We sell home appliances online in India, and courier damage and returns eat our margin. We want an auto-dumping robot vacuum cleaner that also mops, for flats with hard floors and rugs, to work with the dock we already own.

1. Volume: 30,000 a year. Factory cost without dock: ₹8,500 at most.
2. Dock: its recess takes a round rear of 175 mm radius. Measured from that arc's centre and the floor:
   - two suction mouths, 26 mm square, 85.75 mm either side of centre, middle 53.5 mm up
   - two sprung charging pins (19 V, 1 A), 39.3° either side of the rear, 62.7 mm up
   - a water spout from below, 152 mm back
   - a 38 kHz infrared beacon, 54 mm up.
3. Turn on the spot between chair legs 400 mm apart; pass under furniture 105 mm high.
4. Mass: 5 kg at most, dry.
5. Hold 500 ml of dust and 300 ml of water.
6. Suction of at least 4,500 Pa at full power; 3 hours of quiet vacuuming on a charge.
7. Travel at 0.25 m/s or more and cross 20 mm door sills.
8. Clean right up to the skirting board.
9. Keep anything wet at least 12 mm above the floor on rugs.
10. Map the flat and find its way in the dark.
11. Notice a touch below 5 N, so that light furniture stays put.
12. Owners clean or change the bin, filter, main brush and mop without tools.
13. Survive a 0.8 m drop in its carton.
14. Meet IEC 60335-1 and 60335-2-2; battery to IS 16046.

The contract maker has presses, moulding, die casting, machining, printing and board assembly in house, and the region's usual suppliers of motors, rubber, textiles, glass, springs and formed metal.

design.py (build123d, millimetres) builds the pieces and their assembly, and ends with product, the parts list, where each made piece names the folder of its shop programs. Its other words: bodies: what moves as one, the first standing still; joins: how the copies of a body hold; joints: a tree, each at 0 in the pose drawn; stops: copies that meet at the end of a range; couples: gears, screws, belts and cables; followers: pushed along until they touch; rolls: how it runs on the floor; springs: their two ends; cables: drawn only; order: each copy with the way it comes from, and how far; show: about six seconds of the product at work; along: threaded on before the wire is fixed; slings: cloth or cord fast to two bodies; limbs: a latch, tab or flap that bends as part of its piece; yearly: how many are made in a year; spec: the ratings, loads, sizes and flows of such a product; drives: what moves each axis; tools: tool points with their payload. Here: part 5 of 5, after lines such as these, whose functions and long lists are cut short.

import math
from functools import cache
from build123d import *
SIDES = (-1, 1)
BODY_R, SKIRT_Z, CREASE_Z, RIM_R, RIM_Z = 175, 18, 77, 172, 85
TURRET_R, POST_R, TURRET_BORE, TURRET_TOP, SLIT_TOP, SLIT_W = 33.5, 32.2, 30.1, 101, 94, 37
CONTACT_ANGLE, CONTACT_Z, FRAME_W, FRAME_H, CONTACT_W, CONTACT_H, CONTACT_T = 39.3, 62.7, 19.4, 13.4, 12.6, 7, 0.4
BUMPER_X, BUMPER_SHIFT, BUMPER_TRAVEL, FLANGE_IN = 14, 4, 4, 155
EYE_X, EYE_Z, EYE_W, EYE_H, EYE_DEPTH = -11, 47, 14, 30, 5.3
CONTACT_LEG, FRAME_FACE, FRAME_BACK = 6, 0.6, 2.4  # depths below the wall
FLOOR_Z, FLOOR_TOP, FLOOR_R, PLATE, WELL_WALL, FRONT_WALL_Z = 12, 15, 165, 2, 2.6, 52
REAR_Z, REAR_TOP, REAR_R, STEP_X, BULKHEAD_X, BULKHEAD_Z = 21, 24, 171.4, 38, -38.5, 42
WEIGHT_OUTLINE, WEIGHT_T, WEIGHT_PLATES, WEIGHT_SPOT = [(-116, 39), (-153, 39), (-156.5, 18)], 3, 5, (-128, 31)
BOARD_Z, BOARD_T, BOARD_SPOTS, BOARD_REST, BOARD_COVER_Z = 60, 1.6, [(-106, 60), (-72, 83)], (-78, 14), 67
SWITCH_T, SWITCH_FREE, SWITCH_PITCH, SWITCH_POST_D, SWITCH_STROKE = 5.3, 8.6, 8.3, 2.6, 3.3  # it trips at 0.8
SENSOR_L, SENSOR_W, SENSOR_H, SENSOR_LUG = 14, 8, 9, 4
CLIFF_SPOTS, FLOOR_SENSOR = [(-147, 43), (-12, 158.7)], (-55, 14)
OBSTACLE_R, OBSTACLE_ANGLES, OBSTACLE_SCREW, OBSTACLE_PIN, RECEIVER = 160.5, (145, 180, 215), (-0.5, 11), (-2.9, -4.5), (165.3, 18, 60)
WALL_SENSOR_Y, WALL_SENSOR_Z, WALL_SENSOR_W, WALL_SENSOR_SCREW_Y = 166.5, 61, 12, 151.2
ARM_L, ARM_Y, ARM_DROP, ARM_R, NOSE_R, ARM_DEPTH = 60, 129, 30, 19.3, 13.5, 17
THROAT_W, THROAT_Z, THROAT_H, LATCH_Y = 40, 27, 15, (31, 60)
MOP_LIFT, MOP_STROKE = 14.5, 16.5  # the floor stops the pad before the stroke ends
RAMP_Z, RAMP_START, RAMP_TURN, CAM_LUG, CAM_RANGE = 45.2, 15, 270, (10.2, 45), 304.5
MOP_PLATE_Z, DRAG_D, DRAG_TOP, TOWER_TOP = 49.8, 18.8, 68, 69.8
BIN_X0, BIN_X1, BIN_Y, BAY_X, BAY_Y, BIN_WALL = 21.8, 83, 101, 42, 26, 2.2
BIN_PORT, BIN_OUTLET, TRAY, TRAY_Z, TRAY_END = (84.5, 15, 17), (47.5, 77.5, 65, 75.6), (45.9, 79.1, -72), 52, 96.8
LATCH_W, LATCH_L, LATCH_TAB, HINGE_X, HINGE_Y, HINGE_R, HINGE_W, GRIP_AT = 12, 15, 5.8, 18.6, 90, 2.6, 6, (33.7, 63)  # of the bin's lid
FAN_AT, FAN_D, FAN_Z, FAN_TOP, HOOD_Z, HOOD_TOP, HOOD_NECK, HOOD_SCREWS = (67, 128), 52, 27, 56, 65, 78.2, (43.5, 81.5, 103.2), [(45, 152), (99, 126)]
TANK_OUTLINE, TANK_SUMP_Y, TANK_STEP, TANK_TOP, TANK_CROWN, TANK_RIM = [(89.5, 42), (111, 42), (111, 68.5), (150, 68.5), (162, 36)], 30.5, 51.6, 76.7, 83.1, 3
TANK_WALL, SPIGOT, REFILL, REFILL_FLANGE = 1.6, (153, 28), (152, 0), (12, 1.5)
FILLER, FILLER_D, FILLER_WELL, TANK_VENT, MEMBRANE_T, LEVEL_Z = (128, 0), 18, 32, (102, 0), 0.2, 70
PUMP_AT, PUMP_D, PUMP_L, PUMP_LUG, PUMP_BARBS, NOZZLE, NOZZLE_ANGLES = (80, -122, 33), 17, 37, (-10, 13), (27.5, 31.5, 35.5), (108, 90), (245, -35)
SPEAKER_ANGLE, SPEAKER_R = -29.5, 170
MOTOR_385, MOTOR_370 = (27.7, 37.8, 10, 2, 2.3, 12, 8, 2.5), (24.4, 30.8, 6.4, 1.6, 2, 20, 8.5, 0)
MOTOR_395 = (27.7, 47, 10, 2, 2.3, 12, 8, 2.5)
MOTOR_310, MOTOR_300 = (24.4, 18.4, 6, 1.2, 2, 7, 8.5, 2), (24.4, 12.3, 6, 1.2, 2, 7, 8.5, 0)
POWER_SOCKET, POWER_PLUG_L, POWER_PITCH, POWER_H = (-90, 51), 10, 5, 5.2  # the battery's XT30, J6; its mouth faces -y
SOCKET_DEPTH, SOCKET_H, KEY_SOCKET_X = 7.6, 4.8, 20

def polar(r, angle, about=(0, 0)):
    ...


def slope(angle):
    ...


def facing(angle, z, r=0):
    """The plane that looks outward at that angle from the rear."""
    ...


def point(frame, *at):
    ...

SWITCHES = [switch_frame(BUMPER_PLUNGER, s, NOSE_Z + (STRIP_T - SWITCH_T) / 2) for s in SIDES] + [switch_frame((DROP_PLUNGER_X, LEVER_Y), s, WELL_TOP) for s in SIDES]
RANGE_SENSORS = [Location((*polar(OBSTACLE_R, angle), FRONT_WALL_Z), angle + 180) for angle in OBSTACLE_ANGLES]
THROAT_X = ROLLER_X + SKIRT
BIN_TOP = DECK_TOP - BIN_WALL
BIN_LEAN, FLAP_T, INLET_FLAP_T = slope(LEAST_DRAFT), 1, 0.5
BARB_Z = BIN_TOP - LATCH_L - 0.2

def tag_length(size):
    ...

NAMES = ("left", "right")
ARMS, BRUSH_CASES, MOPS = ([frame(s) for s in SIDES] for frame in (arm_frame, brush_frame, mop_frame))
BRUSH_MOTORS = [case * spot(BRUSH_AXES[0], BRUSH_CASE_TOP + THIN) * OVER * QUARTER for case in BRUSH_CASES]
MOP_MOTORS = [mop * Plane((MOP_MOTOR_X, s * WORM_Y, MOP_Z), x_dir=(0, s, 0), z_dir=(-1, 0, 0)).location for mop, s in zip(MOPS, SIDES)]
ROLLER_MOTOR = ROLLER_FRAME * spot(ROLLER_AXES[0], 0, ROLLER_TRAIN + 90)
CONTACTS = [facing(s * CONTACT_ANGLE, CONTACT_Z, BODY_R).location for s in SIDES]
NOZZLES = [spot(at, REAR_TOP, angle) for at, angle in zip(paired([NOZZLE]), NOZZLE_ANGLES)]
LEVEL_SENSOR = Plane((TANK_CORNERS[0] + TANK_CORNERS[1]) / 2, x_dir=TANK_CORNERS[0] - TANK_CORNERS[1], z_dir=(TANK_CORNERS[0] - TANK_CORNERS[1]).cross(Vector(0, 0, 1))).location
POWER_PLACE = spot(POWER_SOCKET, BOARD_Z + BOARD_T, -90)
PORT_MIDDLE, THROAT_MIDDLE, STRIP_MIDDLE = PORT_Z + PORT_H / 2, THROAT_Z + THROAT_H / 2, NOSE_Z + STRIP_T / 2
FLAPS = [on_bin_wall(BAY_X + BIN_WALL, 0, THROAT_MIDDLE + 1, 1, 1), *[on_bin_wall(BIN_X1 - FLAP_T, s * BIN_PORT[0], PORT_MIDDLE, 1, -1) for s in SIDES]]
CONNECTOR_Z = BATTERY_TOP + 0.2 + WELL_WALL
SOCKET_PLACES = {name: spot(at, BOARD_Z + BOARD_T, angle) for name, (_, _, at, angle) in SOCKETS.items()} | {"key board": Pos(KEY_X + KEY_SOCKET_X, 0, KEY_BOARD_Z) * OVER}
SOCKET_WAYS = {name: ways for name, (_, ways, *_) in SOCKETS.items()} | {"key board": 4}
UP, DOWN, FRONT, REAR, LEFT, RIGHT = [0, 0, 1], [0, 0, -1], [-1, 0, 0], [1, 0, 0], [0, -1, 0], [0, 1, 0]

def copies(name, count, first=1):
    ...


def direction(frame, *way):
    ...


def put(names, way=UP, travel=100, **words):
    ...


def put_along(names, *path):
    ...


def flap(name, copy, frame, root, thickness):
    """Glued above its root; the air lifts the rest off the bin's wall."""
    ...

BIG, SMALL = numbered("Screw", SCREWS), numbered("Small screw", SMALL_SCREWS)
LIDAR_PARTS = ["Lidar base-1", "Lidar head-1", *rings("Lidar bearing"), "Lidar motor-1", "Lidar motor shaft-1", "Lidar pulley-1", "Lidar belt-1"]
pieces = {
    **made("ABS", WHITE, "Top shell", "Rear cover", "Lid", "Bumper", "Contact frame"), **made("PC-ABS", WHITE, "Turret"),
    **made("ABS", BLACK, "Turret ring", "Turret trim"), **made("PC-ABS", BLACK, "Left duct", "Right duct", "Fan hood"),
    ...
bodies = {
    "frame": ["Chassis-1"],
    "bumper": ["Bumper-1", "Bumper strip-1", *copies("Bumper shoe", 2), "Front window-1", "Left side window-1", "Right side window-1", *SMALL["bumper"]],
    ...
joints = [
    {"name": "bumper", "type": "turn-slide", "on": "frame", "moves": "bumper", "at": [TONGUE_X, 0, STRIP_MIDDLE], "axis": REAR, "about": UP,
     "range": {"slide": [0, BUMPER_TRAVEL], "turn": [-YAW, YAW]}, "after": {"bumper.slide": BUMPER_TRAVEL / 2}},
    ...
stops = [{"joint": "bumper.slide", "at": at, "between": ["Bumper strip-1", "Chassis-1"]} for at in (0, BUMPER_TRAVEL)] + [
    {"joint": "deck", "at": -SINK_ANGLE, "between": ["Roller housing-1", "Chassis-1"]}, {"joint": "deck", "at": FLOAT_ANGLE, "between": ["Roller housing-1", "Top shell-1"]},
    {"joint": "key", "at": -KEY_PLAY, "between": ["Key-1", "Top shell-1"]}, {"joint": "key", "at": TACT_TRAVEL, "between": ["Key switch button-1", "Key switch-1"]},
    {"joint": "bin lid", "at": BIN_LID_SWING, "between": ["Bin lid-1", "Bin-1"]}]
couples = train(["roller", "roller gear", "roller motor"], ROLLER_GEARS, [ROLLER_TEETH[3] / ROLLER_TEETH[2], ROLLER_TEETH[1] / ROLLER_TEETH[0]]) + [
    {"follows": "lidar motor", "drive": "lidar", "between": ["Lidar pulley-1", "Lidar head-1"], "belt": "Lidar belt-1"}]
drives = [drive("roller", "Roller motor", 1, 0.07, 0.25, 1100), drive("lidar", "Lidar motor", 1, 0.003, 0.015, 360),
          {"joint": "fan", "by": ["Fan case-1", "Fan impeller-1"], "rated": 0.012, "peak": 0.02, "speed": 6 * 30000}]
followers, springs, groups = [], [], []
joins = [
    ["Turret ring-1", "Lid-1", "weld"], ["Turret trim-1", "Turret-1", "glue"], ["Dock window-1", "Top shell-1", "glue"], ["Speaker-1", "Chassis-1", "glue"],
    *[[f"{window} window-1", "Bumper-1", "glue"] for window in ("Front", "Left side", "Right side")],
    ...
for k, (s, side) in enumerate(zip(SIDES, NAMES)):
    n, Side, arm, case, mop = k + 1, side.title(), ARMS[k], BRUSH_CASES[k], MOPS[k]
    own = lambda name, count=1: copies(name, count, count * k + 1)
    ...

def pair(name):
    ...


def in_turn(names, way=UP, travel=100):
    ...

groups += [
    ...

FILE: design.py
    {"group": "top", "steps": [put("Top shell-1"), put(copies("Magnet", 4), UP, 15), put("Turret-1", UP, 30), put("Turret trim-1", UP, 10), put(LIDAR_PARTS, DOWN, 80), put(BIG["turret"], DOWN, 60),
                               put("Key-1", DOWN, 70), put("@key board", DOWN, 60), put(SMALL["key board"], DOWN, 60), put_along("Dock window-1", (0, 0, -60)),
                               *[put(f"@{side} contact", direction(place, 0, 0, 1), 15) for side, place in zip(NAMES, CONTACTS)],
                               put("Dock receiver-1", DOWN, 50), put(SMALL["receiver"], DOWN, 50)]},
    {"group": "bumper", "steps": [put("Bumper-1"), put_along("Front window-1", (15, 0, 0), (0, 0, -70)), put("Left side window-1", RIGHT, 20), put("Right side window-1", LEFT, 20)]},
    {"group": "bin lid", "steps": [put("Bin lid-1"), put("Rim seal-1", DOWN, 30)]},
    {"group": "bin", "steps": [put("Bin-1"), put(["Inlet flap-1", "Filter seal-1"], UP, 60), put(copies("Port flap", 2), REAR, 10), *in_turn(["Filter tray-1", "Filter sponge-1", ["Pleated filter-1", "Filter edge-1"], "@bin lid"], UP, 40),
                               put("Hinge pin-1", LEFT, 20), put("Hinge pin-2", RIGHT, 20)]},
    {"group": "lid", "steps": [put("Lid-1"), put("Turret ring-1", DOWN, 15), put(copies("Magnet", 4, 5), DOWN, 15)]},
]
order = groups + [
    put("Chassis-1"), *[put(arm, DOWN, turn={"at": point(frame, 0, 0, 0), "axis": RIGHT, "angle": ARM_DROP / 3}) for arm, frame in zip(pair("arm"), ARMS)],
    *in_turn(["@caster", "Battery-1"], DOWN), put_along("Stem clip-1", (-6, 0, 0), (0, 0, 50)), put("Bottom cover-1", DOWN, 40), put(BIG["base"], DOWN, 30),
    *[put([f"Microswitch-{n}", f"Microswitch plunger-{n}"]) for n in range(1, 5)], put(BIG["anchors"]), put(copies("Arm spring", 2)),
    put([*copies("Cliff sensor", 4), "Flow sensor-1", "Carpet sensor-1"]), put(SMALL["floor sensors"]), put("Bumper strip-1"), put(copies("Guide screw", 2)), put(copies("Bumper spring", 2)),
    *in_turn(copies("Weight plate", WEIGHT_PLATES)), put(copies("Weight screw", 2)), *in_turn(pair("brush drive")), put(BIG["brushes"]),
    put(copies("Range sensor", 3) + copies("Wall sensor", 2)), put(SMALL["range sensors"]), put("@deck"), put(copies("Pivot cap", 2)), put(BIG["caps"]),
    *in_turn(pair("mop drive")), put(BIG["mops"]), put(copies("Nozzle", 2)), put("Pump-1"), put(BIG["pump"]), put("Speaker-1"),
    put("Fan cushion-1"), put(["Fan case-1", "Fan impeller-1"]), put("Fan seal-1"), put("@hood"), put(BIG["hood"]),
    put("Rear cover-1"), put(BIG["rear cover"]), *in_turn(pair("duct")), put(BIG["ducts"]), put("@tank"), put("Battery connector-1"), put("@main board"), put("Board cover-1"), put(BIG["board"]),
    # The top is held 100 above its place while its four plugs go in
    put("@top"), put(BIG["shell"], DOWN), put("@bumper"), put(copies("Bumper shoe", 2), DOWN, 30), put(SMALL["bumper"], DOWN, 30),
    put_along("@roller", (0, 5, 0), (0, 0, -60)), put("@guard", DOWN, 40), *in_turn(pair("brush"), DOWN, 20), put(SMALL["left brush"] + SMALL["right brush"], DOWN, 20), *in_turn(pair("mop"), DOWN, 30),
    put("@bin"), put("@lid"),
]


PAD_DOWN = round(RAMP_START + RAMP_TURN * MOP_LIFT / MOP_STROKE)


def both_sides(**moves):
    return {f"{side} {joint.replace('_', ' ')}": value for joint, value in moves.items() for side in NAMES}


def cleaning(t):
    return {"lidar": 360 * t, "roller": 540 * t, "fan": 720 * t, **both_sides(brush=300 * t)}


LANES, RIM_LANE = 134.5, 79.5  # the first lane beside the wheel arch; the height of the lane under the shell's rim
FINE, WIRE, LEAD, HOSE = 1, 1.2, 2, 3  # signal wires, motor wires of 2 A, battery wires, water tubes
POLES, WATER_TUBE = ("red rubber", "black rubber"), "clear silicone hose"


def run(d, finish, *route):
    """A lead through corners (x, y, z, and the body if that is not the frame), each rounded to three diameters or more."""
    spots, on = [Vector(corner[:3]) for corner in route], [(*corner, "frame")[3] for corner in route]
    ways = [(b - a).normalized() for a, b in zip(spots, spots[1:])]
    through = [(on[0], spots[0], ways[0])]
    for body, corner, before, after in zip(on[1:], spots[1:], ways, ways[1:]):
        cut = max(3.2 * d * slope(before.get_angle(after) / 2), 1)
        through += [(body, corner - before * cut, before), (body, corner + after * cut, after)]
    through.append((on[-1], spots[-1], ways[-1]))
    return {"d": d, "finish": finish, "through": [[body, [round(v, 2) for v in at], [round(v, 3) for v in way]] for body, at, way in through]}


def twin(*route, d=FINE, finishes=POLES):
    """Two wires side by side: a sensor's or a unit's supply and return, or the two that share one pole of a motor."""
    spots = [Vector(corner[:3]) for corner in route]
    ways = [(b - a).normalized() for a, b in zip(spots, spots[1:])]
    aside = Vector(UP).cross(ways[0]).normalized() * d / 2
    offsets = [aside]
    for before, after in zip(ways, ways[1:]):
        mitre = (before + after).normalized()
        offsets.append(aside - before * (aside.dot(mitre) / before.dot(mitre)))
        aside -= mitre * (2 * aside.dot(mitre))
    return [run(d, finish, *[(*(at + offset * s), *corner[3:]) for at, offset, corner in zip(spots, offsets + [aside], route)]) for s, finish in zip(SIDES, finishes)]


def plug(socket, pin, straight=7):
    """Where a lead leaves its plug, and its first corner."""
    return [point(SOCKET_PLACES[socket], 2 + out, 2 * pin - SOCKET_WAYS[socket] - 1, SOCKET_H / 2) for out in (0, straight)]


def tag(frame, x, size, body="frame", straight=5):
    """The last corner and the end of a wire at one of a motor's terminals."""
    end = -size[1] - tag_length(size)
    return [(*point(frame, x * size[0] / 3, 0, end - out), body) for out in (straight, 0)]


def outboard(s, socket, pin, lane, level):
    """From a plug at the board's end, over the wheel well between the arch and the spring."""
    start, (x, _, _) = plug(socket, pin)
    y, z = s * (LANES + 1.9 * lane), 64.2 + 2 * level
    return [start, (x, s * (BIN_Y + 8 + 2 * lane), start[2]), (-70, y, z), (16, y, z)]


def past_fan(k):
    return [(22.5, LANES + 3.8, 62.4 + 2 * k), *[(*polar(169, angle), 61.2 + 1.8 * k) for angle in (82, 74, 66, 58, 51)]]


# Supply rails
#   The main switch is a MOSFET that the start key or the dock closes. It stays shut only while the controller pulses it, so a hung controller cuts the drives.
#   Charging, 19 V, 1 A: the two contacts -> J8 and J19 -> charger chip with its shunt and the pack's thermistor (J18) -> pack. It needs no controller.
#   5 V, 1.5 A: step-down converter on the main board. 3.3 V, 0.5 A: regulator from 5 V.
# Load: rail, driver, socket
#   Wheel motors: battery, an H-bridge each, limited to 1.2 A, J1 and J2. Their encoders: 3.3 V, timer inputs, the same sockets.
#   Mop motors: battery, an H-bridge each, limited to 1 A and measured, J7 and J17. Lift sensors: 3.3 V, the same sockets. Water level: 3.3 V, J17.
#   Roller motor: battery, an H-bridge limited to 3.3 A and measured, two wires a pole, J3.
#   Side brush motors: battery, 0.3 A, a MOSFET, diode, shunt and resetting fuse each, J13 and J14. Pump: battery, 0.1 A, MOSFET and diode, J7.
#   Fan: battery, 3.1 A, two wires a pole, its own driver, speed and tacho lines, J11. Lidar: 5 V, serial link to the mapping computer; its motor by a MOSFET, J5.
#   Cliff, wall and obstacle sensors, bumper and drop switches: 3.3 V, J9, J10, J15, J16. Flow and carpet sensors: 3.3 V, J4.
#   Dock receiver: 3.3 V, J8. Speaker: 5 V, J7. Keys: J12; either key stops all drives. No brakes: the worms hold the mops.
cables = [
    *[run(LEAD, finish, *[point(POWER_PLACE, POWER_PLUG_L + out, -s * POWER_PITCH / 2, z) for out, z in ((0, POWER_H / 2), (10, POWER_H / 2), (10, CONNECTOR_Z + 1.2 - BOARD_Z - BOARD_T))]) for s, finish in zip(SIDES, POLES)],
    *twin(*plug("thermistor", 1.5, 4.5), (*plug("thermistor", 1.5, 4.5)[1][:2], CONNECTOR_Z + 1.2)),
    # The top shell's leads have plugs of their own, and loops that let it be lifted by 100: keys, lidar, dock receiver and contacts
    *twin(*plug("key", 2.5, 6), (-50, 44, 70.7), (-66, 44, 70.7), (-68, 74, 70.7), (-78, 74, 70.7), (-79, 8, 70.7), *plug("key board", 2.5, 10)[::-1]),
    *twin(*plug("lidar", 3.5), (-46, 36, 50), (-20, 58, 54), (-20, 92, 63.6), (-32, 92, 63.6), (-32, 18, 63.6), (-24, 18, 63.6)),
    *twin(*outboard(-1, "dock", 2.5, 0, 3), (84, -LANES, 70.2), *[(*polar(164, angle), RIM_LANE) for angle in (-50, -41, -32, -23)], (163.5, -41, RIM_LANE), (164.8, -29, 53), (164.8, 4 - RECEIVER[1], 53)),
    *[run(WIRE, finish, *route, (113, s * 121, 66), *[point(place, s * (CONTACT_W - CONTACT_T) / 2, 0, -FRAME_FACE - CONTACT_LEG - out) for out in (6, 0)])
      for s, finish, place, route in zip(SIDES, POLES, CONTACTS, (outboard(-1, "dock", 6, 2, 3) + [(88, -LANES - 3.8, 70.2)], outboard(1, "right contact", 1, 2, 3) + past_fan(4)))],
    *twin(*plug("roller", 1.5, 10), (-45, -27, 55), (-39, -26, 50.7), *tag(ROLLER_MOTOR, 1, MOTOR_395, "deck", 6), d=WIRE, finishes=2 * POLES[:1]),
    *twin(*plug("roller", 3.5, 8), (-44, -31, 58), (-28, -30.5, 56), (*point(ROLLER_MOTOR, -MOTOR_395[0] / 3 + 0.2, 0, -MOTOR_395[1] - 4), "deck"), d=WIRE, finishes=2 * POLES[1:]),
    *twin(*plug("floor", 2), (-49, -26, 40), (-57, -FLOOR_SENSOR[1], 30), (-57, -FLOOR_SENSOR[1], FLOOR_Z + SENSOR_H)),
    *twin(*plug("floor", 5), (-49, -22, 46), (-57, -12, 38.5), (-57, FLOOR_SENSOR[1], 38.5), (-57, FLOOR_SENSOR[1], FLOOR_Z + SENSOR_H)),
    *twin(*plug("left front", 1, 7), *[point(RANGE_SENSORS[1], SENSOR_W / 2 + out, 0, 6) for out in (7, 0)]),
    *[wire for k, finish in enumerate(POLES) for y in [LANES + 1.9 * (0.3 + 1.7 * k)] for wire in twin(
        *outboard(1, "fan", 2.5 + 4 * k, 0.3 + 1.7 * k, 0)[:3], (34, y, 64.2), (34, y, 36), (FAN_AT[0] - math.sqrt(FAN_D**2 / 4 - (y - FAN_AT[1]) ** 2), y, 36), d=WIRE, finishes=(finish, finish))],
    *[wire for y in [LANES + 1.9 * 0.3] for wire in twin(  # the fan's speed and tacho lines
        *outboard(1, "fan", 4.5, 0.3, 1)[:3], (37, y, 66.2), (37, y, 39), (FAN_AT[0] - math.sqrt(FAN_D**2 / 4 - (y - FAN_AT[1]) ** 2), y, 39))],
    *twin(*outboard(1, "right rear", 3, 2, 2), *past_fan(3), *[(*polar(164, angle), RIM_LANE) for angle in (43, 35, 27)], point(LEVEL_SENSOR, 0, RIM_LANE - LEVEL_Z, 1.2), point(LEVEL_SENSOR, 0, 4, 1.2)),
    # Left rear: pump and speaker
    *[run(WIRE, finish, *outboard(-1, "left rear", pin, lane, 0)[:3], (33, -LANES - 1.9 * lane, 64.2), (45, -LANES - 1.9 * lane, 55), (46, PUMP_AT[1] + 4 - 8 * lane, 48), (46, PUMP_AT[1] + 4 - 8 * lane, 39.6))
      for lane, (pin, finish) in enumerate(zip((10, 9), POLES))],
    *[run(WIRE, finish, *outboard(-1, "left rear", 8 - k, 2 + k, 0), (92, -LANES - 1.9 * (2 + k), 52), (116 + 2 * k, -118, 34), (117 + 2 * k, -97, 27), *[point(facing(SPEAKER_ANGLE, REAR_TOP, SPEAKER_R).location, 4 - 8 * k, 3, z) for z in (-16, -7)])
      for k, finish in enumerate(POLES)],
    # Water: tank to pump, pump to the nozzles
    run(HOSE, WATER_TUBE, (SPIGOT[0], -TANK_SUMP_Y - 5, SPIGOT[1]), (SPIGOT[0] - 0.5, -39, SPIGOT[1]), (150.3, -46, 28), (150.3, -61, 29), (112, -81, PUMP_BARBS[1]), (93, PUMP_AT[1], PUMP_BARBS[1]), (PUMP_AT[0] + 5, PUMP_AT[1], PUMP_BARBS[1])),
    run(HOSE, WATER_TUBE, (PUMP_AT[0] + 5, PUMP_AT[1], PUMP_BARBS[0]), (93, PUMP_AT[1], PUMP_BARBS[0]), point(NOZZLES[0], 7, 0, PUMP_BARBS[0] - REAR_TOP)),
    run(HOSE, WATER_TUBE, (PUMP_AT[0] + 5, PUMP_AT[1], PUMP_BARBS[2]), (93, PUMP_AT[1], PUMP_BARBS[2]), (112, -81, PUMP_BARBS[2]), (150.5, -61, 32.5), (150.8, -43, 32.5), (164, -31, 32.5), (164, 31, 30), (150.8, 43, 28),
        (150.8, 60, PUMP_BARBS[0]), point(NOZZLES[1], 7, 0, PUMP_BARBS[0] - REAR_TOP)),
]
for k, (s, side) in enumerate(zip(SIDES, NAMES)):
    mirror_y = lambda *route: [(x, s * y, *rest) for x, y, *rest in route]
    pin = lambda socket, n: n if s < 0 else SOCKET_WAYS[f"{side} {socket}"] + 1 - n
    switch_tag = lambda frame, x, out: point(frame, x, -5 - out, SWITCH_T / 2)
    rear = lambda n, lane, level, row: outboard(s, f"{side} rear", n, lane, level) + (past_fan(row) if s > 0 else [(88, -LANES - 1.9 * lane, 64.2 + 2 * level)])
    obstacle = RANGE_SENSORS[1 - s]
    cables += [
        # Wheel: motor, encoder; both end in the socket of the board on the motor's terminals
        *twin(*plug(f"{side} wheel", 2.5, 5.5), *mirror_y((-44, 83.5, 62), (-53, 82, 47, f"{side} arm"), (-52.3, 85.7, 40, f"{side} arm")), d=WIRE),
        *twin(*plug(f"{side} wheel", 4.5, 6), *mirror_y((-47.5, 85.5, 58), (-46, 85.5, 47), (-51, 85.7, 44, f"{side} arm"), (-51, 85.7, 40, f"{side} arm"))),
        *[run(WIRE, finish, *plug(f"{side} brush", n, 6), (*plug(f"{side} brush", n, 6)[1][:2], 55.5), *tag(BRUSH_MOTORS[k], 3 - 2 * n, MOTOR_310, straight=4.6)) for n, finish in zip((1, 2), POLES)],
        # Front: bumper switch, cliff sensor, obstacle sensor
        *[run(WIRE, finish, *plug(f"{side} front", pin("front", n), 5), *mirror_y((-147, 45 + n, 52)), (*switch_tag(SWITCHES[k], x, 4.5)[:2], 42), switch_tag(SWITCHES[k], x, 4.5), switch_tag(SWITCHES[k], x, 0))
          for n, x, finish in zip((4, 5), (0, s * 5.08), POLES)],
        *twin(*plug(f"{side} front", pin("front", 2.5), 8), *mirror_y((-150, CLIFF_SPOTS[0][1], 54), (-150, CLIFF_SPOTS[0][1], FLOOR_Z + SENSOR_H))),
        *twin(*plug(f"{side} front", pin("front", 6), 11), *[point(obstacle, x, -s * y, 6) for x, y in ((9.5, 20), (9.5, 0), (SENSOR_W / 2, 0))]),
        # Side: drop switch, wall sensor, cliff sensor
        *[run(WIRE, finish, *plug(f"{side} side", pin("side", n), 8), *mirror_y((-49 + n, 132, 60.5), (-31.25 - n / 4, 132.5, 60.5)), switch_tag(SWITCHES[k + 2], x, 5), switch_tag(SWITCHES[k + 2], x, 0))
          for n, x, finish in zip((4, 5), (0, -s * 5.08), POLES)],
        *twin(*plug(f"{side} side", pin("side", 3), 14), *mirror_y((-52, 131, 62), (-25, 134, 62), (-25, 160, 61), (-24, 161, EYE_Z), (EYE_X - WALL_SENSOR_W / 2, 161, EYE_Z))),
        *twin(*plug(f"{side} side", pin("side", 1.5), 18), *mirror_y((-54, 133, 62), (-28.5, 137, 62), (-27.5, 157.5, 61), (-27.5, CLIFF_SPOTS[1][1], 18), (CLIFF_SPOTS[1][0] - SENSOR_L / 2, CLIFF_SPOTS[1][1], 18))),
        # Rear: mop motor, lift sensor
        *[run(WIRE, finish, *rear(n, 1 + n, 1, n - 1), *mirror_y((114 + n, 122, 56), (116 + n, 114, 29 + n), (123, 88, 31 + 2 * n), (146, 70, 33 + n)), *tag(MOP_MOTORS[k], 3 - 2 * n, MOTOR_370, straight=5.2)) for n, finish in zip((1, 2), POLES)],
        *twin(*rear(5, 3, 2, 2), *mirror_y((114, 116, 70.7), (103, 98, 70.7)), *[point(MOPS[k], 1, s * (4 + out), TOWER_TOP + 1.2) for out in (10, 0)]),
    ]

product = {
    "name": "Lidar robot vacuum and mop", "yearly": 30000,
    "pieces": pieces, "bodies": bodies, "joins": joins, "joints": joints, "stops": stops, "couples": couples, "followers": followers, "springs": springs, "drives": drives,
    "limbs": [flap("inlet flap", "Inlet flap-1", FLAPS[0], THROAT_H / 2 - 0.5, INLET_FLAP_T), *[flap(f"{side} port flap", f"Port flap-{n}", FLAPS[n], BIN_PORT[2] / 2, FLAP_T) for n, side in enumerate(NAMES, 1)],
              {"name": "bin latch", "of": "Bin lid-1", "box": [[BIN_X1, -LATCH_W, BARB_Z - 8], [BIN_X1 + LATCH_TAB + 1, LATCH_W, BIN_TOP - 1]], "at": [BIN_X1 + 1.75, 0, BIN_TOP - 1], "axis": LEFT, "range": [0, 5]}],
    "slings": [["Bellows-1", "frame", "deck"]],
    "rolls": {"along": FRONT, "wheels": [["left wheel", "Tyre-1"], ["right wheel", "Tyre-2"], ["caster wheel", "Caster wheel-1"]]},
    # Bin and tank hold about 520 ml, filter included, and 310 ml
    "tools": [{"on": "Bin-1", "at": [(BAY_X + BIN_X1) / 2, 0, TRAY_Z], "payload_kg": 0.1}, {"on": "Tank-1", "at": [125, 0, TANK_STEP], "payload_kg": 0.3}],
    "cables": cables, "order": order,
    "show": [{"move": cleaning(1), "seconds": 1, "steady": True},
             {"move": cleaning(2) | both_sides(mop=PAD_DOWN, mop_cam=PAD_DOWN), "seconds": 1, "steady": True},
             {"move": cleaning(5) | both_sides(mop=PAD_DOWN + 1080) | {"roll": 400}, "seconds": 3, "steady": True},
             {"move": cleaning(5.3) | {"bumper.slide": BUMPER_TRAVEL}, "seconds": 0.3, "steady": True},
             {"move": cleaning(6.5) | both_sides(mop=1080, mop_cam=0) | {"bumper.slide": 0, "roll": 300}, "seconds": 1.2, "steady": True}],
    # Power and hours hold for quiet vacuuming: fan 9 W, roller 5, wheels 4, side brushes 1.5, lidar 1.5, computer and sensors 4. Full suction with mopping takes 85 W, for 50 minutes.
    "spec": {"size": [2 * BODY_R + BUMPER_SHIFT, 2 * BODY_R, TURRET_TOP], "grams": 4250, "volts": 14.4, "watts": 25, "run_hours": 3, "flows": [
        {"of": "air", "in": [THROAT_X - 1, 0, THROAT_MIDDLE], "out": [BIN_X1 - 15, 40, TRAY_Z - 4], "open": {"inlet flap": 40}, "bore": 6},  # roller to filter
        {"of": "air", "in": [BIN_X1 - 22, 40, BIN_TOP - 5], "out": [FAN_AT[0] - 6, FAN_AT[1] + FAN_D / 2 + 1, FAN_TOP - 9], "bore": 4},  # filter to vent
        {"of": "water", "in": [125, 0, TANK_STEP], "out": [SPIGOT[0], -TANK_SUMP_Y - 4, SPIGOT[1]], "bore": 1}]},
}
